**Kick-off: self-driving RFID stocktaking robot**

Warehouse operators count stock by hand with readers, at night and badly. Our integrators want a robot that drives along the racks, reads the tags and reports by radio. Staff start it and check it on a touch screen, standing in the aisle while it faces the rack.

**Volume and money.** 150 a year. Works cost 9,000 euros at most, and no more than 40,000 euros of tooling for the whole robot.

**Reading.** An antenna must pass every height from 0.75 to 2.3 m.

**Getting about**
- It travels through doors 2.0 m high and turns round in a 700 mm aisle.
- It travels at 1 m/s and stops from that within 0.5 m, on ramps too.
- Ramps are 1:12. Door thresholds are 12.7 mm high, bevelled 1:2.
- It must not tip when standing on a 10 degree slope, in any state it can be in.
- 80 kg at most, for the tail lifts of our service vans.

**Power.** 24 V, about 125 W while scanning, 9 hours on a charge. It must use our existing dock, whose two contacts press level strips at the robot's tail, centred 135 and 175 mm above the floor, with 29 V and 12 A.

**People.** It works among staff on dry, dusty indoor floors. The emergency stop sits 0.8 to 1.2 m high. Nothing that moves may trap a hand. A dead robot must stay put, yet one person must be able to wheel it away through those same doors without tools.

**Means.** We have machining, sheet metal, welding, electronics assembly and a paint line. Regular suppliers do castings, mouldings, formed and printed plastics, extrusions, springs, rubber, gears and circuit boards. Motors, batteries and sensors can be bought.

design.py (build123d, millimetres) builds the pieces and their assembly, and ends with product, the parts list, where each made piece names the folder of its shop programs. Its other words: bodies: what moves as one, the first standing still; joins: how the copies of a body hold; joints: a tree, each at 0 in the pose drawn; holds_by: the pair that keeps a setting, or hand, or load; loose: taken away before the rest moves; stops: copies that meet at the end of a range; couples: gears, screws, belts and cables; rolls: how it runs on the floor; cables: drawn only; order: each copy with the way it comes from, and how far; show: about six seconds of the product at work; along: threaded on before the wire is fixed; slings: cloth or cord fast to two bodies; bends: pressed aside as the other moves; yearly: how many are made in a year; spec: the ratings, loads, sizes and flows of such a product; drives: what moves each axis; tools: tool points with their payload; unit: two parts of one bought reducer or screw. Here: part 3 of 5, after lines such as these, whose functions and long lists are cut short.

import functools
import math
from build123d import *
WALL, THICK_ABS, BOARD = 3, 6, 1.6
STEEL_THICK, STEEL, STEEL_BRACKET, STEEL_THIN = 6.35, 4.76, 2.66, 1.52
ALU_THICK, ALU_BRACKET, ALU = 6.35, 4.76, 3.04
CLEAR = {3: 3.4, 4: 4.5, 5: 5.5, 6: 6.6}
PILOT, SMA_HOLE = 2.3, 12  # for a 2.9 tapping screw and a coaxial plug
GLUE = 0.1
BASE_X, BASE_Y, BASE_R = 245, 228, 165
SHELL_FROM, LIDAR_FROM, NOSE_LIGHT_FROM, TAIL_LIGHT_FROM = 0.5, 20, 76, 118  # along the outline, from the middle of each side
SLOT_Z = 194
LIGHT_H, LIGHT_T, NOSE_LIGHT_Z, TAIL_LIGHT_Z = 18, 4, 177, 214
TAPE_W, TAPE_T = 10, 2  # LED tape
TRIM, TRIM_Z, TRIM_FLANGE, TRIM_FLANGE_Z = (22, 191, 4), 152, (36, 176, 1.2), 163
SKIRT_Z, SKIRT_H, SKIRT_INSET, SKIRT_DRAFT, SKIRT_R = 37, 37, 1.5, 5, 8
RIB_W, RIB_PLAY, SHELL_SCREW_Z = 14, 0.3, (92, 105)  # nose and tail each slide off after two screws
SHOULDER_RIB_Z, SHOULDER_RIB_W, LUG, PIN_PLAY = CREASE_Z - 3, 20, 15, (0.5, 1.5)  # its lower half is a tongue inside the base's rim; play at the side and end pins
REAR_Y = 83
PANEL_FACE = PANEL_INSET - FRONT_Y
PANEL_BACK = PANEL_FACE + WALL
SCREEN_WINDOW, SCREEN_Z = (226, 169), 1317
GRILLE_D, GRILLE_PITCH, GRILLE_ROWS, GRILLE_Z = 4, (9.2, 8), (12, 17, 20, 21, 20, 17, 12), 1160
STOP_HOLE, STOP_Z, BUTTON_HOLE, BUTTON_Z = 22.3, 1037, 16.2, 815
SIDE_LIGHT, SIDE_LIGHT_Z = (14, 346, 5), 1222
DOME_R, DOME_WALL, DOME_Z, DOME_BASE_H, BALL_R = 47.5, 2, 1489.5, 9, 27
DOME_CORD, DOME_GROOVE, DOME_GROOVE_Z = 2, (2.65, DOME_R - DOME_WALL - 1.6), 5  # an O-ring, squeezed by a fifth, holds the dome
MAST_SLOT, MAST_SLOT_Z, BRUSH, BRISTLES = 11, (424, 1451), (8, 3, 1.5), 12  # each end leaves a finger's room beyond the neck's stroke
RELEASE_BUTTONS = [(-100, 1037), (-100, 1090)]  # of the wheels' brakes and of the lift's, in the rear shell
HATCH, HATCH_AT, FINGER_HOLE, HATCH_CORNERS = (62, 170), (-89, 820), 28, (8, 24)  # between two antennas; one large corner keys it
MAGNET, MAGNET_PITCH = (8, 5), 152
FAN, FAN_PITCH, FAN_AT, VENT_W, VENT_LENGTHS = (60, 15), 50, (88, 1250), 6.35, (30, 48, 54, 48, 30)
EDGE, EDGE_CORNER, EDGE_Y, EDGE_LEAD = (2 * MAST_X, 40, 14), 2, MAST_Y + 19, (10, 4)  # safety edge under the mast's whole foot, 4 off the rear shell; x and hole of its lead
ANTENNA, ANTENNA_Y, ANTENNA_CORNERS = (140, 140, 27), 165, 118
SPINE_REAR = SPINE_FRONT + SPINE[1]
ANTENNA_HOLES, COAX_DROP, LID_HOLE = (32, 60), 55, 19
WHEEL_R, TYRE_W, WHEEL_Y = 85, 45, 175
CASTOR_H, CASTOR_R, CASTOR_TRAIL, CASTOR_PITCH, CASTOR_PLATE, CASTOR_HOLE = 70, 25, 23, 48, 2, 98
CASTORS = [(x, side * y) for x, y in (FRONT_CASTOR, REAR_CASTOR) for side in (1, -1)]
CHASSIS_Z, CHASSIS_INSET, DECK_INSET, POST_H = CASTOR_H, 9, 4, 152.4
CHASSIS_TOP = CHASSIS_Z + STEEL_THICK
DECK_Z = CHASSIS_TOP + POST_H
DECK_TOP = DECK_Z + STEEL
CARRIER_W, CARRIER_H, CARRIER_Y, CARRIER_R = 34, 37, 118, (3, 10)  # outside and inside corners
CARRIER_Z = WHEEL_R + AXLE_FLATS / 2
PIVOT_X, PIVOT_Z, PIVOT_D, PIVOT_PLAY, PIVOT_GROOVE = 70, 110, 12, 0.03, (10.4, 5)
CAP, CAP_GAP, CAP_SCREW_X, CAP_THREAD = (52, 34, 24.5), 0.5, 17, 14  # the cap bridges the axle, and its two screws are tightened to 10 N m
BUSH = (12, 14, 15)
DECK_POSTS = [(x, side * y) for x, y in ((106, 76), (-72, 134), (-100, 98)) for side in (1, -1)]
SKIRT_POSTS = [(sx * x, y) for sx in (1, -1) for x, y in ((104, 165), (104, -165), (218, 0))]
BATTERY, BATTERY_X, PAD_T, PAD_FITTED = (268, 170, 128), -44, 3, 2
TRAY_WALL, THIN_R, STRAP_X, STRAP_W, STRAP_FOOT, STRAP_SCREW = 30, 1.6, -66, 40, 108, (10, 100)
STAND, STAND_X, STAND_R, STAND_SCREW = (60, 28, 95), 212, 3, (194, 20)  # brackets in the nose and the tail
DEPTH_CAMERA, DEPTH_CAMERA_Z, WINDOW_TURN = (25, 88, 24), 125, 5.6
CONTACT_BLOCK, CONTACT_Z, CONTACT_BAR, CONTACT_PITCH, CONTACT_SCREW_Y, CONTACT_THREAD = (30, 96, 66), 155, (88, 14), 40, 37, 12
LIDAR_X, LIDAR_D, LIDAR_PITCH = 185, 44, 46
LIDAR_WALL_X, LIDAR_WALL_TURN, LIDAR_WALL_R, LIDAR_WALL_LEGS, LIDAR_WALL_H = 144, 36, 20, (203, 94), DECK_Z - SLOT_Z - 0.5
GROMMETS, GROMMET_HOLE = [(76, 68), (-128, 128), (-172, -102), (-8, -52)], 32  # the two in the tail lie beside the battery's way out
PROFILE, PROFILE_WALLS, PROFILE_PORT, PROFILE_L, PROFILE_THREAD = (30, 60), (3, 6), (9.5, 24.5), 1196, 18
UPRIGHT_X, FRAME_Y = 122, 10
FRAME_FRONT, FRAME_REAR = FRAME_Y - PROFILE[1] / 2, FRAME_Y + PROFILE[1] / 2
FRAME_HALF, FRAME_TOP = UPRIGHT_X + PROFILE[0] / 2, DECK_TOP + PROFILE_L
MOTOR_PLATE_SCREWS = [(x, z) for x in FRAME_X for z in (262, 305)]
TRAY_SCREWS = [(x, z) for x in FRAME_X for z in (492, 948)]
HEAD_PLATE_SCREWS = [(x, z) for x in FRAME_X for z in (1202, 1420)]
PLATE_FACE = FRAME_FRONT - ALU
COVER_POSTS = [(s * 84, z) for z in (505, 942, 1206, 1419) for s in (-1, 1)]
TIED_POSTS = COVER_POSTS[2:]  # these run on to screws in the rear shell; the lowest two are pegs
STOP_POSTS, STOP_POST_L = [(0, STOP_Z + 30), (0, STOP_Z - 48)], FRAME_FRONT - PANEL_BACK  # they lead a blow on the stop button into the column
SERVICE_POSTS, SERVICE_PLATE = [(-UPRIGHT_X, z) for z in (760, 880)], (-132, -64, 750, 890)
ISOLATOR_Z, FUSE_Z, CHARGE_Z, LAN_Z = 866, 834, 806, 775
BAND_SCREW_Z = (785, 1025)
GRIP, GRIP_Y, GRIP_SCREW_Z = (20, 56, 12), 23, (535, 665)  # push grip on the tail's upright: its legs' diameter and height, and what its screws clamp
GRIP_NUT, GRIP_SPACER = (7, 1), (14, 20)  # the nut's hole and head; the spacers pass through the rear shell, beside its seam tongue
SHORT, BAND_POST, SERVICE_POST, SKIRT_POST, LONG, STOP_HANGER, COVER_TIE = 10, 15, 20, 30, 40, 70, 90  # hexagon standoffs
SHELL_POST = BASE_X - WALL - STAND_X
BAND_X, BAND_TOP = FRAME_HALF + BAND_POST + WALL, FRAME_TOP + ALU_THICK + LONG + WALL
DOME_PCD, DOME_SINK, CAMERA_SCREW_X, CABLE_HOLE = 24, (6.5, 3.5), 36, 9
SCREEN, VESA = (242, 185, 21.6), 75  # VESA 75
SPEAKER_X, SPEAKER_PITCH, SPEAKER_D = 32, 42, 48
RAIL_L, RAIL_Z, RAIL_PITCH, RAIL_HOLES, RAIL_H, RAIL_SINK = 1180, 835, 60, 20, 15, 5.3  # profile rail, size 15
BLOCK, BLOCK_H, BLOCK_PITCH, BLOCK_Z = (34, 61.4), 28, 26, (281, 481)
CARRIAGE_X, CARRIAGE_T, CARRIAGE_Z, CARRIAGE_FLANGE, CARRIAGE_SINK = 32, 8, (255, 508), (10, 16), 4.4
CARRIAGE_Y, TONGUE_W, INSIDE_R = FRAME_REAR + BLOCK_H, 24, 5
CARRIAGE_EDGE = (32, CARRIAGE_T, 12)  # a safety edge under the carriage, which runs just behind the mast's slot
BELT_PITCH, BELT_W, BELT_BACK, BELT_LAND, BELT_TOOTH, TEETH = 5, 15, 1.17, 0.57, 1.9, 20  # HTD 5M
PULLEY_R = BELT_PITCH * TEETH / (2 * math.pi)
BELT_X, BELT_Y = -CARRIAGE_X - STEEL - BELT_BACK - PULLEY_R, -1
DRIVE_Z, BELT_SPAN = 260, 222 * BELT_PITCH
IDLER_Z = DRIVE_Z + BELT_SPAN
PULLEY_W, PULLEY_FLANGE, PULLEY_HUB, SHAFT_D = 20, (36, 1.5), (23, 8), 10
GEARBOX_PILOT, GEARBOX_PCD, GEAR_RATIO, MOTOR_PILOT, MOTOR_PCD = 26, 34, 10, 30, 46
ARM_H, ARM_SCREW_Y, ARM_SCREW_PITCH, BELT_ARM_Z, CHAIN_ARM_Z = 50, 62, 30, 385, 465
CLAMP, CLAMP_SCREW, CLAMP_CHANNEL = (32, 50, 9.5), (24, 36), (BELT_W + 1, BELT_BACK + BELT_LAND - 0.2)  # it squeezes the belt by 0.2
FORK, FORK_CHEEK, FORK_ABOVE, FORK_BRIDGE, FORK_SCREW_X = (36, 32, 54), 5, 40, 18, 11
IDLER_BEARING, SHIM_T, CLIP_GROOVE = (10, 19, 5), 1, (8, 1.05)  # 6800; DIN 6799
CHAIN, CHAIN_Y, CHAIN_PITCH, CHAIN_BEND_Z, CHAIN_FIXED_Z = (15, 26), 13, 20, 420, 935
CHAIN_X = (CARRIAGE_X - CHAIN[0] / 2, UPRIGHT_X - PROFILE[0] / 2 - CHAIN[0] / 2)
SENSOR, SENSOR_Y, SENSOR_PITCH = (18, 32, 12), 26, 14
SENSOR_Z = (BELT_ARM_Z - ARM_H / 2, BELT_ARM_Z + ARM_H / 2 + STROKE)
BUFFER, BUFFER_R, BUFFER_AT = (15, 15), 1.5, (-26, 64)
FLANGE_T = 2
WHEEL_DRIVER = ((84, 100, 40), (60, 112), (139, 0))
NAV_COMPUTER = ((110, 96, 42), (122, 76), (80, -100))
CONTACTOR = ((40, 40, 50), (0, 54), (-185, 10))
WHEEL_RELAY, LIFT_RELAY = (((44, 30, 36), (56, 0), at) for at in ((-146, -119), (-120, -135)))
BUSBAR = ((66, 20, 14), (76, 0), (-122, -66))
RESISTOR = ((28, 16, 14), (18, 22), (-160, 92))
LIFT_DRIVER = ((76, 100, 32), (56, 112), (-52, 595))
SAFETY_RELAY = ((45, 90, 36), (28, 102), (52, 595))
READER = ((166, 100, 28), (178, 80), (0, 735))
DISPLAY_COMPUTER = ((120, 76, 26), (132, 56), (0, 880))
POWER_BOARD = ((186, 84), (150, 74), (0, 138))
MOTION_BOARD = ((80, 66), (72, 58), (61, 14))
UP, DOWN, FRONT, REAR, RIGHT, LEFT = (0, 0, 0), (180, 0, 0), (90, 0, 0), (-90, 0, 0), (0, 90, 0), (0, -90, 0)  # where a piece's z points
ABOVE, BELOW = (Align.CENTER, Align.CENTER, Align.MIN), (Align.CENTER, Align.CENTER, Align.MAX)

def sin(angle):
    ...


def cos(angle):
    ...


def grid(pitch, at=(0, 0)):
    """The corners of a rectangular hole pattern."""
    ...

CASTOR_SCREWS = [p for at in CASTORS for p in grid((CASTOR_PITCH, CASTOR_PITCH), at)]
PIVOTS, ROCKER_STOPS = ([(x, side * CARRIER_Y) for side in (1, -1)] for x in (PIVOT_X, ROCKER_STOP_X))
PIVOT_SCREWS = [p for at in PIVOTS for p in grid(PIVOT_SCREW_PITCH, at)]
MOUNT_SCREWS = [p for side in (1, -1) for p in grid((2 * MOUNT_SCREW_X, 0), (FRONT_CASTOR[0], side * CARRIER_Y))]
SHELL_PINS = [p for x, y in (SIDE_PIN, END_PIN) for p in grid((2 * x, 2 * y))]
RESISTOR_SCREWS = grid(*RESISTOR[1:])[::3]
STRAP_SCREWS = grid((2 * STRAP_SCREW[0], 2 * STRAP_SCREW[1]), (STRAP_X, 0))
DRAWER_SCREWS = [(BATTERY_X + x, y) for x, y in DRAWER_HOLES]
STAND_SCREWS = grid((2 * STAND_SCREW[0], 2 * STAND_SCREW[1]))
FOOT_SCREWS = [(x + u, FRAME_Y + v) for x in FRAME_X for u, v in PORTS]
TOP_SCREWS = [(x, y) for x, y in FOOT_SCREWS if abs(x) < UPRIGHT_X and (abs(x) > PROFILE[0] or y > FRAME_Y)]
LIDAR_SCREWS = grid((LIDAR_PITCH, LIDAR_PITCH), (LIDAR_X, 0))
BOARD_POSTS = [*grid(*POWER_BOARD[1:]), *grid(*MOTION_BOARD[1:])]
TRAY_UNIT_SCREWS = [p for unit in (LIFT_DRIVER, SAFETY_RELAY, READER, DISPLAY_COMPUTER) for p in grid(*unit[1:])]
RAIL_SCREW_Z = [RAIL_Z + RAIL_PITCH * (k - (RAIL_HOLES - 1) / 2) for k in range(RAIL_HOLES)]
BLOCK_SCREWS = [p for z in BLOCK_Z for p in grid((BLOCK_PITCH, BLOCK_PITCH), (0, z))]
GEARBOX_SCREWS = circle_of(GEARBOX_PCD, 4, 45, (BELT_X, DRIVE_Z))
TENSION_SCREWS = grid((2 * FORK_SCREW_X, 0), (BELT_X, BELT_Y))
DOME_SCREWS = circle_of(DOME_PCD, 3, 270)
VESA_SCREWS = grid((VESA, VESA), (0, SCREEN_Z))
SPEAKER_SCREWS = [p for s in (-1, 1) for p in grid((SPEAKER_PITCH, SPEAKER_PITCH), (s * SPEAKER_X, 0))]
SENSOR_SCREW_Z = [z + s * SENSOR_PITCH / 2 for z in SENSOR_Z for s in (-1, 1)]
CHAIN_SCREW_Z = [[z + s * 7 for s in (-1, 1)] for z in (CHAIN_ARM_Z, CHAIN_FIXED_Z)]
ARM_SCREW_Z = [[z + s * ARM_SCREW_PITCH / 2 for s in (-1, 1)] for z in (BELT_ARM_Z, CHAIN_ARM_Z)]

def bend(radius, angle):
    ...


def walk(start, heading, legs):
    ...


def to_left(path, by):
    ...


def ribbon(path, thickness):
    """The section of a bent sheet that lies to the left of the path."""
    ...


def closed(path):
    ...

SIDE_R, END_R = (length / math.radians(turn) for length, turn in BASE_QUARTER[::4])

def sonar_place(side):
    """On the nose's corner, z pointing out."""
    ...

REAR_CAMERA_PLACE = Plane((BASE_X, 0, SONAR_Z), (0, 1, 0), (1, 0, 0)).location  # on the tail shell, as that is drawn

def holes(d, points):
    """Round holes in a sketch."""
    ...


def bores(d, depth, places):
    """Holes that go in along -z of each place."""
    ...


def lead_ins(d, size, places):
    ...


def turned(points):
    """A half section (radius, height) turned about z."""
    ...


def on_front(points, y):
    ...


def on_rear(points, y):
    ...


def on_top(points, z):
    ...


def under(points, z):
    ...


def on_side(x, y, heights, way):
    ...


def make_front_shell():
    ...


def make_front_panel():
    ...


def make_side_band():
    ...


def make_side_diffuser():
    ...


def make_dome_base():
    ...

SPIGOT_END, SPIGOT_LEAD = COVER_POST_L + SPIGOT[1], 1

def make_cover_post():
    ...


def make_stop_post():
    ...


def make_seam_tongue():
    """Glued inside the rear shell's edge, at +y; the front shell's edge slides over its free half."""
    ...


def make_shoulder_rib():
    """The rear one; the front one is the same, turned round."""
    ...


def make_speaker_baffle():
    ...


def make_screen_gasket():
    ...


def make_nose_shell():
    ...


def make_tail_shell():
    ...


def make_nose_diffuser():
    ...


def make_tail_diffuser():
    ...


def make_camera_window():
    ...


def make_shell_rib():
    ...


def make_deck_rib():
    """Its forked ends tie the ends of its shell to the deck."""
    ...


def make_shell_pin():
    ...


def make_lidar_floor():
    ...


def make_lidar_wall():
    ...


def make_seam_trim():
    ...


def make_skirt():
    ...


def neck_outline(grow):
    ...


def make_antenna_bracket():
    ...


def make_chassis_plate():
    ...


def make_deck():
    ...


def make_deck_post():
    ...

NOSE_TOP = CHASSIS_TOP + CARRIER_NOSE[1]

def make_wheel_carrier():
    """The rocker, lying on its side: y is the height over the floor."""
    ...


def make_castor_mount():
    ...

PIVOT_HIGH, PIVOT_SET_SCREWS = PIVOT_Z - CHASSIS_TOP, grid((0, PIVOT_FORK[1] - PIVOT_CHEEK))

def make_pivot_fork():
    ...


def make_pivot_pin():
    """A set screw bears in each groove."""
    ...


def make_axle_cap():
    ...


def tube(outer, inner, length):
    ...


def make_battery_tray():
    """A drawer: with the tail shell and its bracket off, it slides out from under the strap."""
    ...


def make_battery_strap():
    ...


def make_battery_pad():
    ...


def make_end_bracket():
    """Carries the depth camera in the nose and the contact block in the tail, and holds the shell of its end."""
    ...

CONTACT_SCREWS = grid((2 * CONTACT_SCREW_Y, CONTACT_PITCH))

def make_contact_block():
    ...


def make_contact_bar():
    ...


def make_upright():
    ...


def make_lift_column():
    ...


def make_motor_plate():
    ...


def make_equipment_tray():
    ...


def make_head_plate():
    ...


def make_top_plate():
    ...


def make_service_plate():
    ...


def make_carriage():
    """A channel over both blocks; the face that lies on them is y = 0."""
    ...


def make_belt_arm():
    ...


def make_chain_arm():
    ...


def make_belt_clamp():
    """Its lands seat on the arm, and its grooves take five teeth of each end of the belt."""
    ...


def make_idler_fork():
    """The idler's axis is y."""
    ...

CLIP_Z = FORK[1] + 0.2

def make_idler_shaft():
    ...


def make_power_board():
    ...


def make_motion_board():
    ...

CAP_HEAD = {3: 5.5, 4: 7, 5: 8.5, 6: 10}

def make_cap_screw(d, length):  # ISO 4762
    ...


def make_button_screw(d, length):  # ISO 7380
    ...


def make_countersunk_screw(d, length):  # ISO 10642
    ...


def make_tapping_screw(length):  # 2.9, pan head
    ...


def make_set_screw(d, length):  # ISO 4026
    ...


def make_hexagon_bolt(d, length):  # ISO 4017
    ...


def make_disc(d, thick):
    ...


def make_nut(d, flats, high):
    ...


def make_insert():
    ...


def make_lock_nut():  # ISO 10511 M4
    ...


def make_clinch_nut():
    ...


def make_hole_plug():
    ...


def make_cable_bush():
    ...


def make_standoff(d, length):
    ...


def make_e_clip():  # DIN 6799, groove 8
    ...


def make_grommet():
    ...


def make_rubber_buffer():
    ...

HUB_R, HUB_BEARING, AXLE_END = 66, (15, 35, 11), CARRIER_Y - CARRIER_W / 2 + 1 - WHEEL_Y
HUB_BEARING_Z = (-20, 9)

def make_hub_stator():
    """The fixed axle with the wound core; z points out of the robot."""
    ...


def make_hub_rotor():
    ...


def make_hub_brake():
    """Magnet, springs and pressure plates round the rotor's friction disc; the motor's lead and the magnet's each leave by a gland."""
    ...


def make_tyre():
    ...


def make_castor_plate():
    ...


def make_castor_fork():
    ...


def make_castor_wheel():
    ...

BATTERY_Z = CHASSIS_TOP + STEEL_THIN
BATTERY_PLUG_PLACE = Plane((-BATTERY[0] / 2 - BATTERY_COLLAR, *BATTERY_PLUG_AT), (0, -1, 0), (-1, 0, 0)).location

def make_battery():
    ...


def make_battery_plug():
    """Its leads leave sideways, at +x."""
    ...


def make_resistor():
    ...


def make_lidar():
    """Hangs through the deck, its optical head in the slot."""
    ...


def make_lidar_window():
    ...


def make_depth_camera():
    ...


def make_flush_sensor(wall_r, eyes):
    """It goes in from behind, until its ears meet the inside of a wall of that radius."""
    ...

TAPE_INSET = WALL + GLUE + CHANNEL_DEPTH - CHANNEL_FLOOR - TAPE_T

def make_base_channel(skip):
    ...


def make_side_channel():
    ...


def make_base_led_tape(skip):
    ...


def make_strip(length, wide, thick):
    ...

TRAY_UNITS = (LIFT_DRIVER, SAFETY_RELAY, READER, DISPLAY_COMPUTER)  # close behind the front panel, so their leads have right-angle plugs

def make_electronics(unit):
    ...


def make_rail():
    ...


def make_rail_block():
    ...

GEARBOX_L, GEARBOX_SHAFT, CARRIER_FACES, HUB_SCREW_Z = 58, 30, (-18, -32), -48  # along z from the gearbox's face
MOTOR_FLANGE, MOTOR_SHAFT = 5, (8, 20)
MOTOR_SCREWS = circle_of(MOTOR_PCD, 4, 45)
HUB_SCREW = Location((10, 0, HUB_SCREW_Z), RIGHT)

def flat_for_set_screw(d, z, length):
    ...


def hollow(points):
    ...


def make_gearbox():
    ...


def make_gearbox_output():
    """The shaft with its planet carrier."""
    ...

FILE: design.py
def make_gearbox_input():
    """The sun's shaft with the hub for the motor."""
    back, r = CARRIER_FACES[1] - 0.1, MOTOR_SHAFT[0] / 2
    with BuildPart() as hub:
        turned([(0, back), (6, back), (6, -41), (10, -41), (10, -54), (r, -54), (r, -36), (0, -36)])
        bores(4, 10, [HUB_SCREW])
    return hub.part


def rotor_profile(play):
    """Shaft, magnets, brake disc and encoder disc, behind the motor's face."""
    r = MOTOR_SHAFT[0] / 2 + play / 10
    discs = ((9, -12, -44), (11, -62, -64), (9, -88, -89))
    return [(r, 2.5), *(p for big, a, b in discs for p in ((r, a + play), (big + play, a + play), (big + play, b - play), (r, b - play))), (r, -92 - play), (0, -92 - play)]


def make_lift_motor():
    """Motor, brake and encoder, one behind the other along -z."""
    with BuildPart() as motor:
        for start, end, size, corner in ((0, MOTOR_FLANGE, 40, 2), (MOTOR_FLANGE, 50, 40, 7), (50, 80, 39, 4), (80, 102, 38, 12)):
            with BuildSketch(Plane.XY.offset(-start)):
                RectangleRounded(size, size, corner)
                if start:
                    with GridLocations(36, 36, 2, 2):
                        RectangleRounded(12, 12, 3.5, mode=Mode.SUBTRACT)  # room for the screws
                else:
                    holes(CLEAR[4], MOTOR_SCREWS)
            extrude(amount=start - end)
        Cylinder(MOTOR_PILOT / 2, 2.5, align=ABOVE)
        with Locations((26, 0, -22), (24, 0, -90)):
            Box(14, 16, 18)  # sockets for power and brake, and for the encoder
        hollow([(0, 2.5), *rotor_profile(0.2)])
    return motor.part


def make_lift_rotor():
    d, length = MOTOR_SHAFT
    with BuildPart() as rotor:
        turned([(0, length), (d / 2 - 0.5, length), (d / 2, length - 0.5), *rotor_profile(0)[1:]])
        flat_for_set_screw(d, 5, length)
    return rotor.part


def make_brush_strip():
    """Its bristles reach the middle of the mast's slot, and part round the neck."""
    back, thick, bristles = BRUSH
    with BuildPart() as brush:
        for x0, x1, deep in ((0.25, BRISTLES, bristles), (BRISTLES, BRISTLES + back, thick)):
            with Locations(((x0 + x1) / 2, sum(MAST_SLOT_Z) / 2)):
                Box(x1 - x0, MAST_SLOT_Z[1] - MAST_SLOT_Z[0] + 3, deep)
        extrude(neck_outline(0.5), thick, both=True, mode=Mode.SUBTRACT)
    return brush.part


def pulley_blank():
    """The toothed rim with both flanges, about z = 0."""
    tip, (flange, thick) = PULLEY_R - BELT_LAND, PULLEY_FLANGE
    with BuildPart() as pulley:
        with BuildSketch():
            Circle(tip)
            with PolarLocations(tip, TEETH, start_angle=180 / TEETH):
                SlotOverall(2 * 2.16, 3.15, mode=Mode.SUBTRACT)
        extrude(amount=PULLEY_W / 2 - thick, both=True)
        with Locations(*((0, 0, s * (PULLEY_W - thick) / 2) for s in (-1, 1))):
            Cylinder(flange / 2, thick)
    return pulley.part


SET_SCREW_Z = PULLEY_W / 2 + PULLEY_HUB[1] / 2


def make_drive_pulley():
    with BuildPart() as pulley:
        add(pulley_blank())
        with Locations((0, 0, SET_SCREW_Z)):
            Cylinder(PULLEY_HUB[0] / 2, PULLEY_HUB[1])
        Cylinder(SHAFT_D / 2, 2 * PULLEY_W, mode=Mode.SUBTRACT)
        bores(4, PULLEY_HUB[0] / 2, [Location((PULLEY_HUB[0] / 2, 0, SET_SCREW_Z), RIGHT), Location((0, PULLEY_HUB[0] / 2, SET_SCREW_Z), REAR)])
    return pulley.part


def make_idler_pulley():
    _, outer, wide = IDLER_BEARING
    with BuildPart() as pulley:
        add(pulley_blank())
        Cylinder(outer / 2 - 1, PULLEY_W, mode=Mode.SUBTRACT)
        bores(outer - 0.01, wide, [Location((0, 0, PULLEY_W / 2)), Location((0, 0, -PULLEY_W / 2), DOWN)])
    return pulley.part


def on_belt(s, out):
    """The point s along the pitch line, from the drive pulley's +x side upward, and out from it."""
    half = BELT_SPAN + math.pi * PULLEY_R
    second, s = divmod(s % (2 * half), half)
    turn = math.degrees(max(s - BELT_SPAN, 0) / PULLEY_R)
    x, y = (PULLEY_R + out) * cos(turn), min(s, BELT_SPAN) + (PULLEY_R + out) * sin(turn)
    return Vector(-x, BELT_SPAN - y) if second else Vector(x, y)


def make_belt():
    edges = []
    for k in range(2 * round(BELT_SPAN / BELT_PITCH) + TEETH):
        s = BELT_PITCH * (k + 0.5)
        a, b, c = (on_belt(s + along, -BELT_LAND) for along in (-1.45, 1.45, BELT_PITCH - 1.45))
        edges += [Edge.make_three_point_arc(a, on_belt(s, -BELT_LAND - BELT_TOOTH), b), Edge.make_line(b, c)]
    back = closed(((PULLEY_R + BELT_BACK, 0), 90, [(BELT_SPAN, 0), bend(PULLEY_R + BELT_BACK, 180)] * 2))
    with BuildPart() as belt:
        extrude(Face(back.outer_wire(), [Wire(edges)]), BELT_W / 2, both=True)
    return belt.part


CHAIN_R = (CHAIN_X[1] - CHAIN_X[0]) / 2
CHAIN_END, CHAIN_FLOOR, CHAIN_PIN = 15, 5, 6


def make_drag_chain():
    """Hangs in a loop from the carriage to the upright; drawn in its own plane."""
    thick, wide = CHAIN
    down, up = (z - CHAIN_END - CHAIN_BEND_Z for z in (CHAIN_ARM_Z, CHAIN_FIXED_Z))
    path = (CHAIN_X[0], CHAIN_BEND_Z + down), -90, [(down, 0), bend(CHAIN_R, 180), (up, 0)]
    line = Wire(walk(*path))
    links = [(line.position_at(s / line.length), line.tangent_at(s / line.length)) for s in range(CHAIN_PITCH, int(line.length) - CHAIN_PITCH - 8, CHAIN_PITCH)]
    with BuildPart() as chain:
        with BuildSketch(Plane.XY.offset(-wide / 2), Plane.XY.offset(wide / 2 - 3)):
            add(ribbon(to_left(path, -thick / 2), thick))
            holes(5, [p + t * CHAIN_PITCH / 2 for p, t in links])
        extrude(amount=3, dir=(0, 0, 1))
        with Locations(*(Location(p, Vector(1, 0).get_signed_angle(t, Vector(0, 0, 1))) for p, t in links)), Locations((0, thick / 2 - 1.4), (0, 1.4 - thick / 2)):
            Box(8, 2, wide - 2)  # cross bars
        for end in (line @ 0, line @ 1):
            with BuildSketch(Plane.XY.offset(-wide / 2), Plane.XY.offset(wide / 2 - 1.5)):
                with Locations(end):
                    Rectangle(thick, 2 * CHAIN_PIN + thick - 1)
                holes(5, [end - Vector(0, CHAIN_PIN)])
            extrude(amount=1.5, dir=(0, 0, 1), mode=Mode.SUBTRACT)
    return chain.part


def make_chain_end():
    """A channel whose floor, at +x, is screwed down."""
    thick, wide = CHAIN
    with BuildPart() as end:
        Box(thick, 2 * CHAIN_END, wide)
        with Locations((-CHAIN_FLOOR, 0, 0)):
            Box(thick, 2 * CHAIN_END, wide - 6, mode=Mode.SUBTRACT)
        bores(CLEAR[3], CHAIN_FLOOR, [Location((thick / 2, z - CHAIN_ARM_Z, 0), RIGHT) for z in CHAIN_SCREW_Z[0]])
        with BuildSketch(Plane.XY.offset(-wide / 2), Plane.XY.offset(wide / 2 - 1.4)):  # ears with the eyes for the first link's pins
            with Locations((0, -CHAIN_END)):
                SlotCenterToCenter(2 * CHAIN_PIN, thick - 2, rotation=90)
            holes(5.1, [(0, -CHAIN_END - CHAIN_PIN)])
        extrude(amount=1.4, dir=(0, 0, 1))
    return end.part


def make_limit_sensor():
    with BuildPart() as sensor:
        with BuildSketch():
            RectangleRounded(SENSOR[1], SENSOR[0], 2)
        extrude(amount=SENSOR[2])
        places = on_top(grid((SENSOR_PITCH, 0)), SENSOR[2])
        bores(CLEAR[3], SENSOR[2], places)
        bores(6, 5, places)
    return sensor.part


# ---------------------------------------------------------------- bought units of the tower and the mast

def make_screen_case():
    with BuildPart() as case:
        with BuildSketch():
            RectangleRounded(*SCREEN[:2], 4)
        extrude(amount=SCREEN[2] - 2)
        bores(4, 10, under(grid((VESA, VESA)), 0))
        with Locations((76, -50, 0)):
            Box(30, 14, 8, align=BELOW)  # sockets
    return case.part


def make_screen_glass():
    with BuildPart() as glass:
        with BuildSketch(Plane.XY.offset(SCREEN[2])):
            RectangleRounded(*SCREEN[:2], 4)
        extrude(amount=-2)
    return glass.part


def make_stop_body():
    with BuildPart() as body:
        turned([(0, -13), (11, -13), (11, 0), (14.75, 0), (14.75, 10), (13.75, 11), (9.1, 11), (9.1, 5), (0, 5)])
    return body.part


def make_stop_head():
    with BuildPart() as head:
        with Locations((0, 0, 20)):
            Cylinder(20, 19, align=ABOVE)
        fillet(head.edges().group_by(Axis.Z)[-1], 7)
        with Locations((0, 0, 10)):
            Cylinder(9, 12, align=ABOVE)
        lead_ins(18, 3, [Location((0, 0, 39))])  # the dished top
        with PolarLocations(21.5, 6), Locations((0, 0, 20)):
            Cylinder(3, 19, align=ABOVE, mode=Mode.SUBTRACT)  # finger grips for the twist release
    return head.part


def make_stop_contacts():
    with BuildPart() as contacts:
        with Locations((0, 0, -13)):
            Box(29.5, 29.5, 6, align=BELOW)
            with GridLocations(10, 0, 2, 1):
                Box(9.7, 38, 34, align=BELOW)
    return contacts.part


def make_panel_unit(d, head, high, deep):
    """A round unit that a nut holds in a panel; the panel's face is z = 0."""
    with BuildPart() as unit:
        turned([(0, -deep), (d / 2 - 2, -deep), (d / 2 - 2, -14), (d / 2, -14), (d / 2, 0), (head / 2, 0), (head / 2, high - 1), (head / 2 - 1, high), (d / 2 - 2, high), (d / 2 - 2, high - 1),
                (d / 2 - 2.5, high - 1), (d / 2 - 2.5, high), (0, high)])
    return unit.part


def make_isolator():
    with BuildPart() as switch:
        add(make_panel_unit(22, 32, 4, 30))
        with Locations((0, 0, 2)):
            Box(7, 30, 11, align=ABOVE)  # the knob
    return switch.part


def make_speaker():
    """The flange's front lies on z = 0."""
    with BuildPart() as speaker:
        with BuildSketch():
            RectangleRounded(52, 52, 6)
            holes(CLEAR[3], grid((SPEAKER_PITCH, SPEAKER_PITCH)))
            Circle(22, mode=Mode.SUBTRACT)
        extrude(amount=1)
        turned([(22, 0), (23.5, 0), (23.5, 4), (14, 18), (20, 18), (20, 32), (0, 32), (0, 7), (6, 9), (8, 11)])
    return speaker.part


def make_fan():
    size, deep = FAN
    with BuildPart() as fan:
        with BuildSketch():
            RectangleRounded(size, size, 5)
            holes(4.3, grid((FAN_PITCH, FAN_PITCH)))
            Circle(size / 2 - 1.5, mode=Mode.SUBTRACT)
        extrude(amount=deep)
        Cylinder(14.5, deep - 1, align=ABOVE)
        with PolarLocations(21, 3):
            Box(18, 3, 2, align=ABOVE)  # struts
        with PolarLocations(20, 7, start_angle=10), Locations(Location((0, 0, 8.5), (35, 0, 0))):
            Box(13, 13, 1)  # blades
    return fan.part


DOME_FLOOR = BAND_TOP + DOME_BASE_H


def make_dome():
    foot = BAND_TOP + 4 - DOME_Z
    with BuildPart() as dome:
        wall = (DOME_R, foot), 90, [(-foot, 0), bend(DOME_R, 90)]
        revolve(Plane.XZ * ribbon(wall, DOME_WALL), Axis.Z)
    return dome.part


def make_dome_ring():
    with BuildPart() as ring:
        Torus((DOME_GROOVE[1] + DOME_R - DOME_WALL) / 2, DOME_CORD / 2)
    return ring.part


def make_dome_camera():
    with BuildPart() as camera:
        with BuildSketch():
            SlotOverall(2 * CAMERA_SCREW_X + 10, 16)
            Circle(BALL_R + 2)
            holes(CLEAR[3], grid((2 * CAMERA_SCREW_X, 0)))
        extrude(amount=FLANGE_T)
        with Locations((0, 0, 12)):
            Sphere(BALL_R)
        split(bisect_by=Plane.XY)
        bores(16, 4, [Location((BALL_R + 1, 0, 14), RIGHT)])  # the lens looks ahead
    return camera.part


def make_safety_edge(size):
    """Square, so that it meets a finger before anything rigid does and can't wedge it."""
    with BuildPart() as edge:
        Box(*size, align=ABOVE)
        fillet(edge.edges().filter_by(Axis.X).group_by(Axis.Z)[-1], EDGE_CORNER)
    return edge.part


def make_push_grip():
    """A bar on two legs; the screws go down through the legs."""
    d, high, floor = GRIP
    pitch = GRIP_SCREW_Z[1] - GRIP_SCREW_Z[0]
    legs = grid((pitch, 0))
    with BuildPart() as grip:
        with Locations(*on_top(legs, 0)):
            Cylinder(d / 2, high, align=ABOVE)
        with Locations(Location((0, 0, high - d / 2 - 2), RIGHT)):
            Cylinder(d / 2 - 1, pitch)
        fillet(grip.edges().group_by(Axis.Z)[-1], 1.5)
        bores(CLEAR[5], high, on_top(legs, high))
        bores(CAP_HEAD[5] + 1, high - floor, on_top(legs, high))
    return grip.part


def make_grip_nut():
    """A blind rivet nut; its head lies on z = 0."""
    r, head = GRIP_NUT[0] / 2, GRIP_NUT[1]
    with BuildPart() as nut:
        turned([(2.7, head), (5, head), (5, 0), (r, 0), (r, -11), (2.5, -11), (2.5, -5), (2.7, -5)])
    return nut.part


def make_antenna():
    """Its back lies on z = 0."""
    with BuildPart() as antenna:
        with BuildSketch():
            RectangleRounded(*ANTENNA[:2], 14)
        extrude(amount=ANTENNA[2])
        fillet(antenna.edges().group_by(Axis.Z)[-1], 6)
        corners = under(grid((ANTENNA_CORNERS, ANTENNA_CORNERS)), 0)
        bores(7, 2.6, corners)
        bores(PILOT, 14, corners)
        bores(4, 8, under(grid(ANTENNA_HOLES), 0))
        with Locations((0, COAX_DROP, 0)):
            Cylinder(4, 9, align=BELOW)  # SMA socket
    return antenna.part


# ---------------------------------------------------------------- places

SIDES = (1, -1)
TURNED, OUT_RIGHT, OUT_LEFT = (0, 0, 180), (90, 90, 0), (90, -90, 0)  # the last two: z along +x or -x, y upward
ENDS = (Location(), Location((0, 0, 0), TURNED))
WHEEL_PLACES = [Location((0, WHEEL_Y, WHEEL_R), (-90, 0, 180)), Location((0, -WHEEL_Y, WHEEL_R), FRONT)]
CAP_Z = CARRIER_Z - CAP_GAP - CAP[2]
STAND_BACK = STAND_X - STEEL_BRACKET
BOARD_Z = DECK_TOP + SHORT
GEARBOX_FACE = FRAME_FRONT - ALU_THICK
GEARBOX_PLACE = Location((BELT_X, GEARBOX_FACE, DRIVE_Z), REAR)
MOTOR_PLACE = GEARBOX_PLACE * Location((0, 0, -GEARBOX_L))
DRIVE_PLACE, IDLER_PLACE = Location((BELT_X, BELT_Y, DRIVE_Z), FRONT), Location((BELT_X, BELT_Y, IDLER_Z), FRONT)
BEARING_OFFSETS = (-PULLEY_W / 2, PULLEY_W / 2 - IDLER_BEARING[2])
CLAMP_BACK = -CARRIAGE_X - STEEL - CLAMP[2]
TOP_PLATE_TOP = FRAME_TOP + ALU_THICK
SCREEN_BACK = PLATE_FACE - LONG
REAR_INSIDE = REAR_Y - WALL
SERVICE_Y = FRAME_REAR + SERVICE_POST
MAGNETS = grid((0, MAGNET_PITCH), HATCH_AT)
SPEAKER_Y = PANEL_BACK + THICK_ABS
PIVOT_PLACES = on_rear([(PIVOT_X, PIVOT_Z)], CARRIER_Y) + on_rear([(PIVOT_X, PIVOT_Z)], -CARRIER_Y)
BATTERY_PLACE = Location((BATTERY_X, 0, BATTERY_Z))
TIE_Y, TAPE_X = PANEL_BACK + SPIGOT_END, BAND_X - TAPE_INSET - TAPE_T
LID_FACE = SPINE_REAR + WALL


def on_tray(unit):
    return Location((unit[2][0], PLATE_FACE, unit[2][1]), FRONT)


UNIT_PLACES = {**{unit: Location((*unit[2], CHASSIS_TOP)) for unit in (WHEEL_DRIVER, WHEEL_RELAY)}, **{unit: Location((*unit[2], DECK_TOP)) for unit in (CONTACTOR, BUSBAR, LIFT_RELAY)},
               NAV_COMPUTER: Location((*NAV_COMPUTER[2], BOARD_Z)), **{unit: on_tray(unit) for unit in TRAY_UNITS}}

if __name__ == "__main__":
    cap, button, sunk, standoff = map(functools.cache, (make_cap_screw, make_button_screw, make_countersunk_screw, make_standoff))
    castor_plate, castor_fork, castor_wheel = make_castor_plate(), make_castor_fork(), make_castor_wheel()
    stator, rotor, tyre, hub_bearing = make_hub_stator(), make_hub_rotor(), make_tyre(), tube(HUB_BEARING[1], HUB_BEARING[0] + 0.02, HUB_BEARING[2])
    carrier, axle_cap, bush, brake, castor_mount = make_wheel_carrier(), make_axle_cap(), tube(BUSH[1], BUSH[0], BUSH[2]), make_hub_brake(), make_castor_mount()
    pivot_fork, pivot_pin, thrust_washer = make_pivot_fork(), make_pivot_pin(), tube(20, PIVOT_D + 0.2, SHIM_T - 0.05)
    deck_rib, shoulder_rib, shell_pin, tongue, side_channel = make_deck_rib(), make_shoulder_rib(), make_shell_pin(), make_seam_tongue(), make_side_channel()
    deck_post, end_bracket, contact_bar, grommet = make_deck_post(), make_end_bracket(), make_contact_bar(), make_grommet()
    upright, block, buffer, limit_sensor, set_screw = make_upright(), make_rail_block(), make_rubber_buffer(), make_limit_sensor(), make_set_screw(4, 6)
    inner_ring, outer_ring, shim = tube(12.9, IDLER_BEARING[0], IDLER_BEARING[2]), tube(IDLER_BEARING[1], 13.4, IDLER_BEARING[2]), tube(13, SHAFT_D + 0.1, SHIM_T - 0.05)
    rib, trim, sonar, insert, cover_post = make_shell_rib(), make_seam_trim(), make_flush_sensor(BASE_R, 7.5), make_insert(), make_cover_post()
    side_diffuser, side_tape, brush, radio = make_side_diffuser(), make_strip(SIDE_LIGHT[1] - 16, TAPE_W, TAPE_T), make_brush_strip(), make_strip(16, 60, 1)
    speaker, short_tapping, long_tapping = make_speaker(), make_tapping_screw(6.5), make_tapping_screw(9.5)
    nut_4, nut_5, nut_16, nut_22 = make_nut(4, 7, 3.2), make_nut(5, 8, 4.7), make_nut(16, 19, 3), make_nut(22, 25, 4)
    antenna, antenna_bracket, wave_washer = make_antenna(), make_antenna_bracket(), tube(9, 4.3, 0.5)
    magnet, hatch_disc, tension_screw = make_disc(*MAGNET), make_disc(MAGNET[0], THICK_ABS - MAGNET[1]), make_hexagon_bolt(5, 40)
    lock_nut, clinch_nut, hole_plug, stop_post, cable_bush = make_lock_nut(), make_clinch_nut(), make_hole_plug(), make_stop_post(), make_cable_bush()
    brake_relay, release_button = make_electronics(WHEEL_RELAY), make_panel_unit(16, 19, 2, 30)
    grip_nut, grip_spacer = make_grip_nut(), tube(GRIP_SPACER[0], CLEAR[5], GRIP_SPACER[1])

    assembly = Compound(children=[
        Location((0, 0, CHASSIS_Z)) * make_chassis_plate(),  # Chassis plate-1
        *[place * castor_plate for place in on_top(CASTORS, CHASSIS_Z)],  # Castor plate
        *[place * castor_fork for place in on_top(CASTORS, CHASSIS_Z)],  # Castor fork
        *[place * castor_wheel for place in on_top(CASTORS, CHASSIS_Z)],  # Castor wheel
        *[place * button(6, 8) for place in under(CASTOR_SCREWS, CHASSIS_Z - CASTOR_PLATE)],  # Castor screw
        *[place * stator for place in WHEEL_PLACES],  # Hub motor stator
        *[place * rotor for place in WHEEL_PLACES],  # Hub motor rotor
        *[place * brake for place in WHEEL_PLACES],  # Hub motor brake
        *[place * tyre for place in WHEEL_PLACES],  # Tyre
        *[place * Location((0, 0, z)) * hub_bearing for place in WHEEL_PLACES for z in HUB_BEARING_Z],  # Hub motor bearing
        *[Location((0, s * CARRIER_Y + CARRIER_W / 2, 0), FRONT) * carrier for s in SIDES],  # Wheel carrier
        *[Location((*at, CHASSIS_Z), way) * castor_mount for at, way in zip(CASTORS, (UP, TURNED))],  # Castor mount
        *[place * cap(6, 25) for place in on_top(MOUNT_SCREWS, NOSE_TOP)],  # Castor mount screw
        *[Location((0, s * CARRIER_Y, CAP_Z)) * axle_cap for s in SIDES],  # Axle cap
        *[Location((x * CAP_SCREW_X, s * CARRIER_Y, CAP_Z), DOWN) * cap(6, 35) for s in SIDES for x in SIDES],  # Axle screw
        *[place * Location((0, 0, z)) * bush for place in PIVOT_PLACES for z in (CARRIER_W / 2 - BUSH[2] - 1, 1 - CARRIER_W / 2)],  # Pivot bush
        *[place * Location((0, 0, s * CARRIER_W / 2), way) * thrust_washer for place in PIVOT_PLACES for s, way in ((1, UP), (-1, DOWN))],  # Pivot washer
        *[place * pivot_pin for place in PIVOT_PLACES],  # Pivot pin
        *[place * pivot_fork for place in on_top(PIVOTS, CHASSIS_TOP)],  # Pivot fork
        *[Location((x, y + across, PIVOT_Z + PIVOT_GROOVE[0] / 2 + 6)) * set_screw for x, y in PIVOTS for _, across in PIVOT_SET_SCREWS],  # Pivot set screw
        *[place * sunk(6, 16) for place in under(PIVOT_SCREWS, CHASSIS_Z + 0.03)],  # Pivot fork screw
        *[place * buffer for place in [*on_top(ROCKER_STOPS, CHASSIS_TOP), *under(ROCKER_STOPS, DECK_Z - STOP_HANGER)]],  # Rocker buffer
        *[place * standoff(4, STOP_HANGER) for place in under(ROCKER_STOPS, DECK_Z)],  # Buffer standoff
        *[place * deck_post for place in on_top(DECK_POSTS, CHASSIS_TOP)],  # Deck post
        *[place * button(6, 16) for place in [*under(DECK_POSTS, CHASSIS_Z), *on_top(DECK_POSTS, DECK_TOP)]],  # Post screw
        Location((BATTERY_X, 0, CHASSIS_TOP)) * make_battery_tray(),  # Battery tray-1
        BATTERY_PLACE * make_battery(),  # Battery-1
        BATTERY_PLACE * BATTERY_PLUG_PLACE * make_battery_plug(),  # Battery plug-1
        Location((STRAP_X, 0, BATTERY_Z + BATTERY[2] + PAD_FITTED - PAD_T)) * make_battery_pad(),  # Battery pad-1
        Location((STRAP_X, 0, CHASSIS_TOP)) * make_battery_strap(),  # Battery strap-1
        *[place * button(4, 6) for place in on_top(STRAP_SCREWS, CHASSIS_TOP + STEEL_THIN)],  # Strap screw
        *[place * button(4, 6) for place in on_top(DRAWER_SCREWS, CHASSIS_TOP + STEEL_THIN)],  # Battery tray screw
        *[end * Location((0, 0, CHASSIS_TOP)) * end_bracket for end in ENDS],  # End bracket
        *[place * button(4, 8) for place in on_top(STAND_SCREWS, CHASSIS_TOP + STEEL_BRACKET)],  # End bracket screw
        *[end * place * standoff(4, SHELL_POST) for end in ENDS for place in on_side(STAND_X, 0, SHELL_SCREW_Z, RIGHT)],  # Shell standoff
        *[end * place * nut_4 for end in ENDS for place in on_side(STAND_BACK, 0, SHELL_SCREW_Z, LEFT)],  # Shell standoff nut
        Location((STAND_X, 0, DEPTH_CAMERA_Z), OUT_RIGHT) * make_depth_camera(),  # Depth camera-1
        *[Location((STAND_BACK, s * STAND_SCREW[1], DEPTH_CAMERA_Z), LEFT) * button(4, 8) for s in SIDES],  # Depth camera screw
        Location((-STAND_X, 0, CONTACT_Z), OUT_LEFT) * make_contact_block(),  # Contact block-1
        *[Location((-STAND_BACK, s * STAND_SCREW[1], CONTACT_Z), RIGHT) * cap(4, 12) for s in SIDES],  # Contact block screw
        *[Location((-STAND_X - CONTACT_BLOCK[0], 0, CONTACT_Z + s * CONTACT_PITCH / 2), OUT_LEFT) * contact_bar for s in SIDES],  # Charging contact
        *[Location((-STAND_X, y, CONTACT_Z + z), RIGHT) * wave_washer for y, z in CONTACT_SCREWS],  # Contact spring washer
        *[Location((0.5 - STAND_X, y, CONTACT_Z + z), RIGHT) * cap(4, 35) for y, z in CONTACT_SCREWS],  # Contact screw
        UNIT_PLACES[WHEEL_DRIVER] * make_electronics(WHEEL_DRIVER),  # Wheel driver-1
        *[place * button(4, 6) for place in on_top(grid(*WHEEL_DRIVER[1:]), CHASSIS_TOP + FLANGE_T)],  # Wheel driver screw

        Location((0, 0, DECK_Z)) * make_deck(),  # Deck-1
        *[place * grommet for place in on_top(GROMMETS, DECK_Z)],  # Grommet
        *[place * shell_pin for place in on_top(SHELL_PINS, DECK_TOP)],  # Shell pin
        *[place * button(4, 12) for place in under(SHELL_PINS, DECK_Z)],  # Shell pin screw
        UNIT_PLACES[NAV_COMPUTER] * make_electronics(NAV_COMPUTER),  # Navigation computer-1
        *[place * standoff(4, SHORT) for place in on_top(grid(*NAV_COMPUTER[1:]), DECK_TOP)],  # Computer standoff
        *[place * button(4, 6) for place in on_top(grid(*NAV_COMPUTER[1:]), BOARD_Z + FLANGE_T)],  # Computer screw
        UNIT_PLACES[CONTACTOR] * make_electronics(CONTACTOR),  # Contactor-1
        *[place * button(4, 6) for place in on_top(grid(*CONTACTOR[1:]), DECK_TOP + FLANGE_T)],  # Contactor screw
        *[UNIT_PLACES[relay] * brake_relay for relay in (WHEEL_RELAY, LIFT_RELAY)],  # Brake relay
        *[UNIT_PLACES[relay] * place * button(4, 6) for relay in (WHEEL_RELAY, LIFT_RELAY) for place in on_top(grid(relay[1]), FLANGE_T)],  # Brake relay screw
        UNIT_PLACES[BUSBAR] * make_electronics(BUSBAR),  # Minus busbar-1
        *[place * button(4, 6) for place in on_top(grid(*BUSBAR[1:]), DECK_TOP + FLANGE_T)],  # Busbar screw
        Location((*RESISTOR[2], DECK_TOP)) * make_resistor(),  # Precharge resistor-1
        *[place * cap(3, 6) for place in on_top(RESISTOR_SCREWS, DECK_TOP + FLANGE_T)],  # Resistor screw
        Location((*POWER_BOARD[2], BOARD_Z)) * make_power_board(),  # Power board-1
        Location((*MOTION_BOARD[2], BOARD_Z)) * make_motion_board(),  # Motion board-1
        *[place * standoff(3, SHORT) for place in on_top(BOARD_POSTS, DECK_TOP)],  # Board standoff
        *[place * cap(3, 6) for place in on_top(BOARD_POSTS, BOARD_Z + BOARD)],  # Board screw

        Location((LIDAR_X, 0, DECK_TOP)) * make_lidar(),  # Lidar-1
        Location((LIDAR_X, 0, DECK_TOP)) * make_lidar_window(),  # Lidar window-1
        *[place * cap(3, 6) for place in on_top(LIDAR_SCREWS, DECK_TOP + FLANGE_T)],  # Lidar screw

        *[Location((s * UPRIGHT_X, FRAME_Y, DECK_TOP)) * upright for s in SIDES],  # Upright
        Location((0, FRAME_Y, DECK_TOP)) * make_lift_column(),  # Lift column-1
        *[place * cap(6, 20) for place in under(FOOT_SCREWS, DECK_Z)],  # Foot screw
        Location((0, 0, FRAME_TOP)) * make_top_plate(),  # Top plate-1
        *[place * cap(6, 20) for place in on_top(TOP_SCREWS, TOP_PLATE_TOP)],  # Top plate screw
        Location((0, FRAME_FRONT, 0), FRONT) * make_motor_plate(),  # Motor plate-1
        *[place * cap(5, 12) for place in on_front(MOTOR_PLATE_SCREWS, GEARBOX_FACE)],  # Motor plate screw
        Location((0, FRAME_FRONT, 0), FRONT) * make_equipment_tray(),  # Equipment tray-1
        Location((0, FRAME_FRONT, 0), FRONT) * make_head_plate(),  # Head plate-1
        *[place * button(4, 10) for place in on_front([*TRAY_SCREWS, *HEAD_PLATE_SCREWS], PLATE_FACE)],  # Plate screw
        UNIT_PLACES[LIFT_DRIVER] * make_electronics(LIFT_DRIVER),  # Lift driver-1
        UNIT_PLACES[SAFETY_RELAY] * make_electronics(SAFETY_RELAY),  # Safety relay-1
        UNIT_PLACES[READER] * make_electronics(READER),  # RFID reader-1
        UNIT_PLACES[DISPLAY_COMPUTER] * make_electronics(DISPLAY_COMPUTER),  # Display computer-1
        *[place * clinch_nut for place in on_rear(TRAY_UNIT_SCREWS, FRAME_FRONT)],  # Clinch nut
        *[place * button(4, 8) for place in on_front(TRAY_UNIT_SCREWS, PLATE_FACE - FLANGE_T)],  # Equipment screw
        Location((0, SCREEN_BACK, SCREEN_Z), FRONT) * make_screen_case(),  # Touch screen-1
        Location((0, SCREEN_BACK, SCREEN_Z), FRONT) * make_screen_glass(),  # Screen glass-1
        Location((0, SCREEN_BACK - SCREEN[2], SCREEN_Z), FRONT) * make_screen_gasket(),  # Screen gasket-1
        *[place * standoff(4, LONG) for place in on_rear(VESA_SCREWS, SCREEN_BACK)],  # Screen standoff
        *[place * sunk(4, 10) for place in on_rear(VESA_SCREWS, FRAME_FRONT - 0.02)],  # Screen screw
        *[place * standoff(4, SERVICE_POST) for place in on_rear(SERVICE_POSTS, FRAME_REAR)],  # Service standoff
        Location((0, SERVICE_Y + ALU, 0), FRONT) * make_service_plate(),  # Service plate-1
        *[place * button(4, 10) for place in on_rear(SERVICE_POSTS, SERVICE_Y + ALU)],  # Service plate screw
        Location((HATCH_AT[0], SERVICE_Y + ALU, ISOLATOR_Z), REAR) * make_isolator(),  # Battery isolator switch-1
        Location((HATCH_AT[0], SERVICE_Y + ALU, FUSE_Z), REAR) * make_panel_unit(16, 20, 10, 30),  # Fuse holder-1
        Location((HATCH_AT[0], SERVICE_Y + ALU, CHARGE_Z), REAR) * make_panel_unit(22, 26, 8, 30),  # Charge socket-1
        Location((HATCH_AT[0], SERVICE_Y + ALU, LAN_Z), REAR) * make_panel_unit(22, 27, 3, 30),  # Network socket-1
        *[place * nut_22 for place in [*on_front([(HATCH_AT[0], z) for z in (ISOLATOR_Z, CHARGE_Z, LAN_Z)], SERVICE_Y), *on_rear([(0, STOP_Z)], PANEL_BACK)]],  # Large panel nut
        *[place * nut_16 for place in [*on_front([(HATCH_AT[0], FUSE_Z)], SERVICE_Y), *on_rear([(0, BUTTON_Z)], PANEL_BACK), *on_front(RELEASE_BUTTONS, REAR_INSIDE)]],  # Small panel nut

        Location((0, FRAME_REAR, RAIL_Z), REAR) * make_rail(),  # Lift rail-1
        *[place * cap(4, 16) for place in on_rear([(0, z) for z in RAIL_SCREW_Z], FRAME_REAR + RAIL_H - RAIL_SINK)],  # Rail screw
        *[place * block for place in on_rear([(0, z) for z in BLOCK_Z], FRAME_REAR)],  # Rail block
        Location((0, CARRIAGE_Y, 0)) * make_carriage(),  # Carriage-1
        Location((0, CARRIAGE_Y + CARRIAGE_T / 2, CARRIAGE_Z[0]), DOWN) * make_safety_edge(CARRIAGE_EDGE),  # Carriage safety edge-1
        *[place * cap(4, 8) for place in on_rear(BLOCK_SCREWS, CARRIAGE_Y + CARRIAGE_T - CARRIAGE_SINK)],  # Block screw
        *[place * buffer for place in [*on_top([BUFFER_AT], DECK_TOP), *under([BUFFER_AT], FRAME_TOP)]],  # Lift buffer
        MOTOR_PLACE * make_lift_motor(),  # Lift motor-1
        MOTOR_PLACE * make_lift_rotor(),  # Lift motor rotor-1
        *[MOTOR_PLACE * place * cap(4, 12) for place in under(MOTOR_SCREWS, -MOTOR_FLANGE)],  # Motor screw
        GEARBOX_PLACE * make_gearbox(),  # Gearbox-1
        GEARBOX_PLACE * make_gearbox_input(),  # Gearbox input-1
        GEARBOX_PLACE * HUB_SCREW * Location((0, 0, -0.5)) * set_screw,  # Hub set screw-1
        GEARBOX_PLACE * make_gearbox_output(),  # Gearbox output shaft-1
        *[place * cap(4, 12) for place in on_rear(GEARBOX_SCREWS, FRAME_FRONT)],  # Gearbox screw
        DRIVE_PLACE * make_drive_pulley(),  # Drive pulley-1
        *[DRIVE_PLACE * place * set_screw for place in (Location((SHAFT_D / 2 + 5.5, 0, SET_SCREW_Z), RIGHT), Location((0, SHAFT_D / 2 + 6, SET_SCREW_Z), REAR))],  # Pulley set screw
        DRIVE_PLACE * make_belt(),  # Lift belt-1
        IDLER_PLACE * make_idler_pulley(),  # Idler pulley-1
        *[IDLER_PLACE * Location((0, 0, z)) * inner_ring for z in BEARING_OFFSETS],  # Idler bearing inner ring
        *[IDLER_PLACE * Location((0, 0, z)) * outer_ring for z in BEARING_OFFSETS],  # Idler bearing outer ring
        *[IDLER_PLACE * Location((0, 0, s * PULLEY_W / 2), way) * shim for s, way in ((1, UP), (-1, DOWN))],  # Idler shim
        Location((BELT_X, BELT_Y, IDLER_Z)) * make_idler_fork(),  # Idler fork-1
        Location((BELT_X, BELT_Y - FORK[1] / 2, IDLER_Z), REAR) * make_idler_shaft(),  # Idler shaft-1
        Location((BELT_X, BELT_Y - FORK[1] / 2 + CLIP_Z, IDLER_Z), REAR) * make_e_clip(),  # Idler clip-1
        *[place * tension_screw for place in on_top(TENSION_SCREWS, TOP_PLATE_TOP)],  # Tension screw
        *[place * nut_5 for place in under(TENSION_SCREWS, FRAME_TOP)],  # Tension lock nut
        Location((-CARRIAGE_X - STEEL, 0, BELT_ARM_Z), OUT_RIGHT) * make_belt_arm(),  # Belt arm-1
        Location((CARRIAGE_X, 0, CHAIN_ARM_Z), OUT_RIGHT) * make_chain_arm(),  # Chain arm-1
        *[place * cap(4, 12) for place in [*on_side(-CARRIAGE_X - STEEL, ARM_SCREW_Y, ARM_SCREW_Z[0], LEFT), *on_side(CARRIAGE_X + STEEL, ARM_SCREW_Y, ARM_SCREW_Z[1], RIGHT)]],  # Arm screw
        Location((CLAMP_BACK, BELT_Y, BELT_ARM_Z), OUT_RIGHT) * make_belt_clamp(),  # Belt clamp-1
        *[Location((CLAMP_BACK, y, z), LEFT) * cap(3, 14) for y, z in grid(CLAMP_SCREW, (BELT_Y, BELT_ARM_Z))],  # Clamp screw
        Location((0, CHAIN_Y, 0), FRONT) * make_drag_chain(),  # Drag chain-1
        *[Location((x, CHAIN_Y, z), FRONT) * make_chain_end() for x, z in zip(CHAIN_X, (CHAIN_ARM_Z, CHAIN_FIXED_Z))],  # Chain end link
        *[place * button(3, 8) for x, heights in zip(CHAIN_X, CHAIN_SCREW_Z) for place in on_side(x + CHAIN[0] / 2 - CHAIN_FLOOR, CHAIN_Y, heights, LEFT)],  # Chain end screw
        *[place * limit_sensor for place in on_side(-PROFILE[0] / 2, SENSOR_Y, SENSOR_Z, LEFT)],  # Limit sensor
        *[place * cap(3, 10) for place in on_side(5 - PROFILE[0] / 2 - SENSOR[2], SENSOR_Y, SENSOR_SCREW_Z, LEFT)],  # Limit sensor screw

        ENDS[0] * make_nose_shell(),  # Nose shell-1
        ENDS[1] * make_tail_shell(),  # Tail shell-1
        *[end * Location((0, 0, CHASSIS_TOP)) * rib for end in ENDS],  # Shell rib
        *[end * Location((0, 0, DECK_TOP + RIB_PLAY)) * deck_rib for end in ENDS],  # Deck rib
        *[end * place * button(4, 10) for end in ENDS for place in on_side(BASE_X, 0, SHELL_SCREW_Z, RIGHT)],  # Shell screw
        Location((0, 0, SLOT_Z - WALL)) * make_lidar_floor(),  # Lidar floor-1
        Location((0, 0, DECK_Z - LIDAR_WALL_H)) * make_lidar_wall(),  # Lidar wall-1
        Location((0, 0, NOSE_LIGHT_Z)) * make_nose_diffuser(),  # Nose diffuser-1
        Location((0, 0, TAIL_LIGHT_Z), TURNED) * make_tail_diffuser(),  # Tail diffuser-1
        Location((0, 0, NOSE_LIGHT_Z)) * make_base_channel(NOSE_LIGHT_FROM),  # Nose light channel-1
        Location((0, 0, TAIL_LIGHT_Z), TURNED) * make_base_channel(TAIL_LIGHT_FROM),  # Tail light channel-1
        Location((0, 0, NOSE_LIGHT_Z)) * make_base_led_tape(NOSE_LIGHT_FROM),  # Nose LED tape-1
        Location((0, 0, TAIL_LIGHT_Z), TURNED) * make_base_led_tape(TAIL_LIGHT_FROM),  # Tail LED tape-1
        Location((0, 0, DEPTH_CAMERA_Z)) * make_camera_window(),  # Camera window-1
        *[sonar_place(s) * sonar for s in SIDES],  # Ultrasonic sensor
        ENDS[1] * REAR_CAMERA_PLACE * make_flush_sensor(END_R, 5),  # Rear camera-1
        *[Location((0, s * BASE_Y, TRIM_Z), way) * trim for s, way in ((1, (-90, 0, 180)), (-1, FRONT))],  # Seam trim
        Location((0, 0, SKIRT_Z + SKIRT_H), DOWN) * make_skirt(),  # Skirt-1
        *[place * standoff(4, SKIRT_POST) for place in under(SKIRT_POSTS, CHASSIS_Z)],  # Skirt standoff
        *[place * button(4, 10) for place in under(SKIRT_POSTS, SKIRT_Z)],  # Skirt screw

        Location() * make_side_band(),  # Side band-1
        *[place * standoff(3, BAND_POST) for s, way in ((1, RIGHT), (-1, LEFT)) for place in on_side(s * FRAME_HALF, 0, BAND_SCREW_Z, way)],  # Band standoff
        *[place * sunk(3, 10) for s, way in ((1, RIGHT), (-1, LEFT)) for place in on_side(s * (BAND_X - 0.04), 0, BAND_SCREW_Z, way)],  # Band screw
        *[Location((s * (BAND_X - WALL), 0, SIDE_LIGHT_Z), way) * side_diffuser for s, way in ((1, RIGHT), (-1, LEFT))],  # Side diffuser
        *[Location((s * (BAND_X - WALL - GLUE), 0, SIDE_LIGHT_Z), way) * side_channel for s, way in ((1, RIGHT), (-1, LEFT))],  # Side light channel
        *[Location((s * TAPE_X, 0, SIDE_LIGHT_Z), way) * side_tape for s, way in ((1, RIGHT), (-1, LEFT))],  # Side LED tape
        *[place * standoff(3, LONG) for place in on_top(DOME_SCREWS, TOP_PLATE_TOP)],  # Dome standoff
        Location((0, 0, BAND_TOP)) * make_dome_base(),  # Dome base-1
        *[place * cap(3, 14) for place in on_top(DOME_SCREWS, DOME_FLOOR - DOME_SINK[1])],  # Dome screw
        Location((0, 0, DOME_FLOOR)) * make_dome_camera(),  # Dome camera-1
        *[place * long_tapping for place in on_top(grid((2 * CAMERA_SCREW_X, 0)), DOME_FLOOR + FLANGE_T)],  # Dome camera screw
        Location((0, 0, BAND_TOP + DOME_GROOVE_Z + DOME_GROOVE[0] / 2)) * make_dome_ring(),  # Dome O-ring-1
        Location((0, 0, DOME_Z)) * make_dome(),  # Dome-1

        Location() * make_front_shell(),  # Front shell-1
        Location() * make_front_panel(),  # Front panel-1
        *[end * Location((0, 0, SHOULDER_RIB_Z)) * shoulder_rib for end in ENDS],  # Shoulder rib
        *[place * cover_post for place in on_rear(COVER_POSTS, PANEL_BACK)],  # Cover post
        *[place * stop_post for place in on_rear(STOP_POSTS, PANEL_BACK)],  # Stop post
        *[place * insert for place in on_rear(TIED_POSTS, TIE_Y)],  # Post insert
        *[place * standoff(4, COVER_TIE) for place in on_rear(TIED_POSTS, TIE_Y)],  # Cover standoff
        *[place * button(4, 10) for place in on_rear(TIED_POSTS, REAR_Y)],  # Front cover screw
        Location((0, PANEL_FACE, STOP_Z), FRONT) * make_stop_body(),  # Emergency stop body-1
        Location((0, PANEL_FACE, STOP_Z), FRONT) * make_stop_head(),  # Emergency stop head-1
        Location((0, PANEL_FACE, STOP_Z), FRONT) * make_stop_contacts(),  # Emergency stop contacts-1
        Location((0, PANEL_FACE, BUTTON_Z), FRONT) * make_panel_unit(16, 19, 4, 30),  # Power button-1
        Location((0, PANEL_BACK, GRILLE_Z), REAR) * make_speaker_baffle(),  # Speaker baffle-1
        *[Location((s * SPEAKER_X, SPEAKER_Y, GRILLE_Z), REAR) * speaker for s in SIDES],  # Speaker
        *[Location((x, SPEAKER_Y + 1, GRILLE_Z + z), REAR) * short_tapping for x, z in SPEAKER_SCREWS],  # Speaker screw
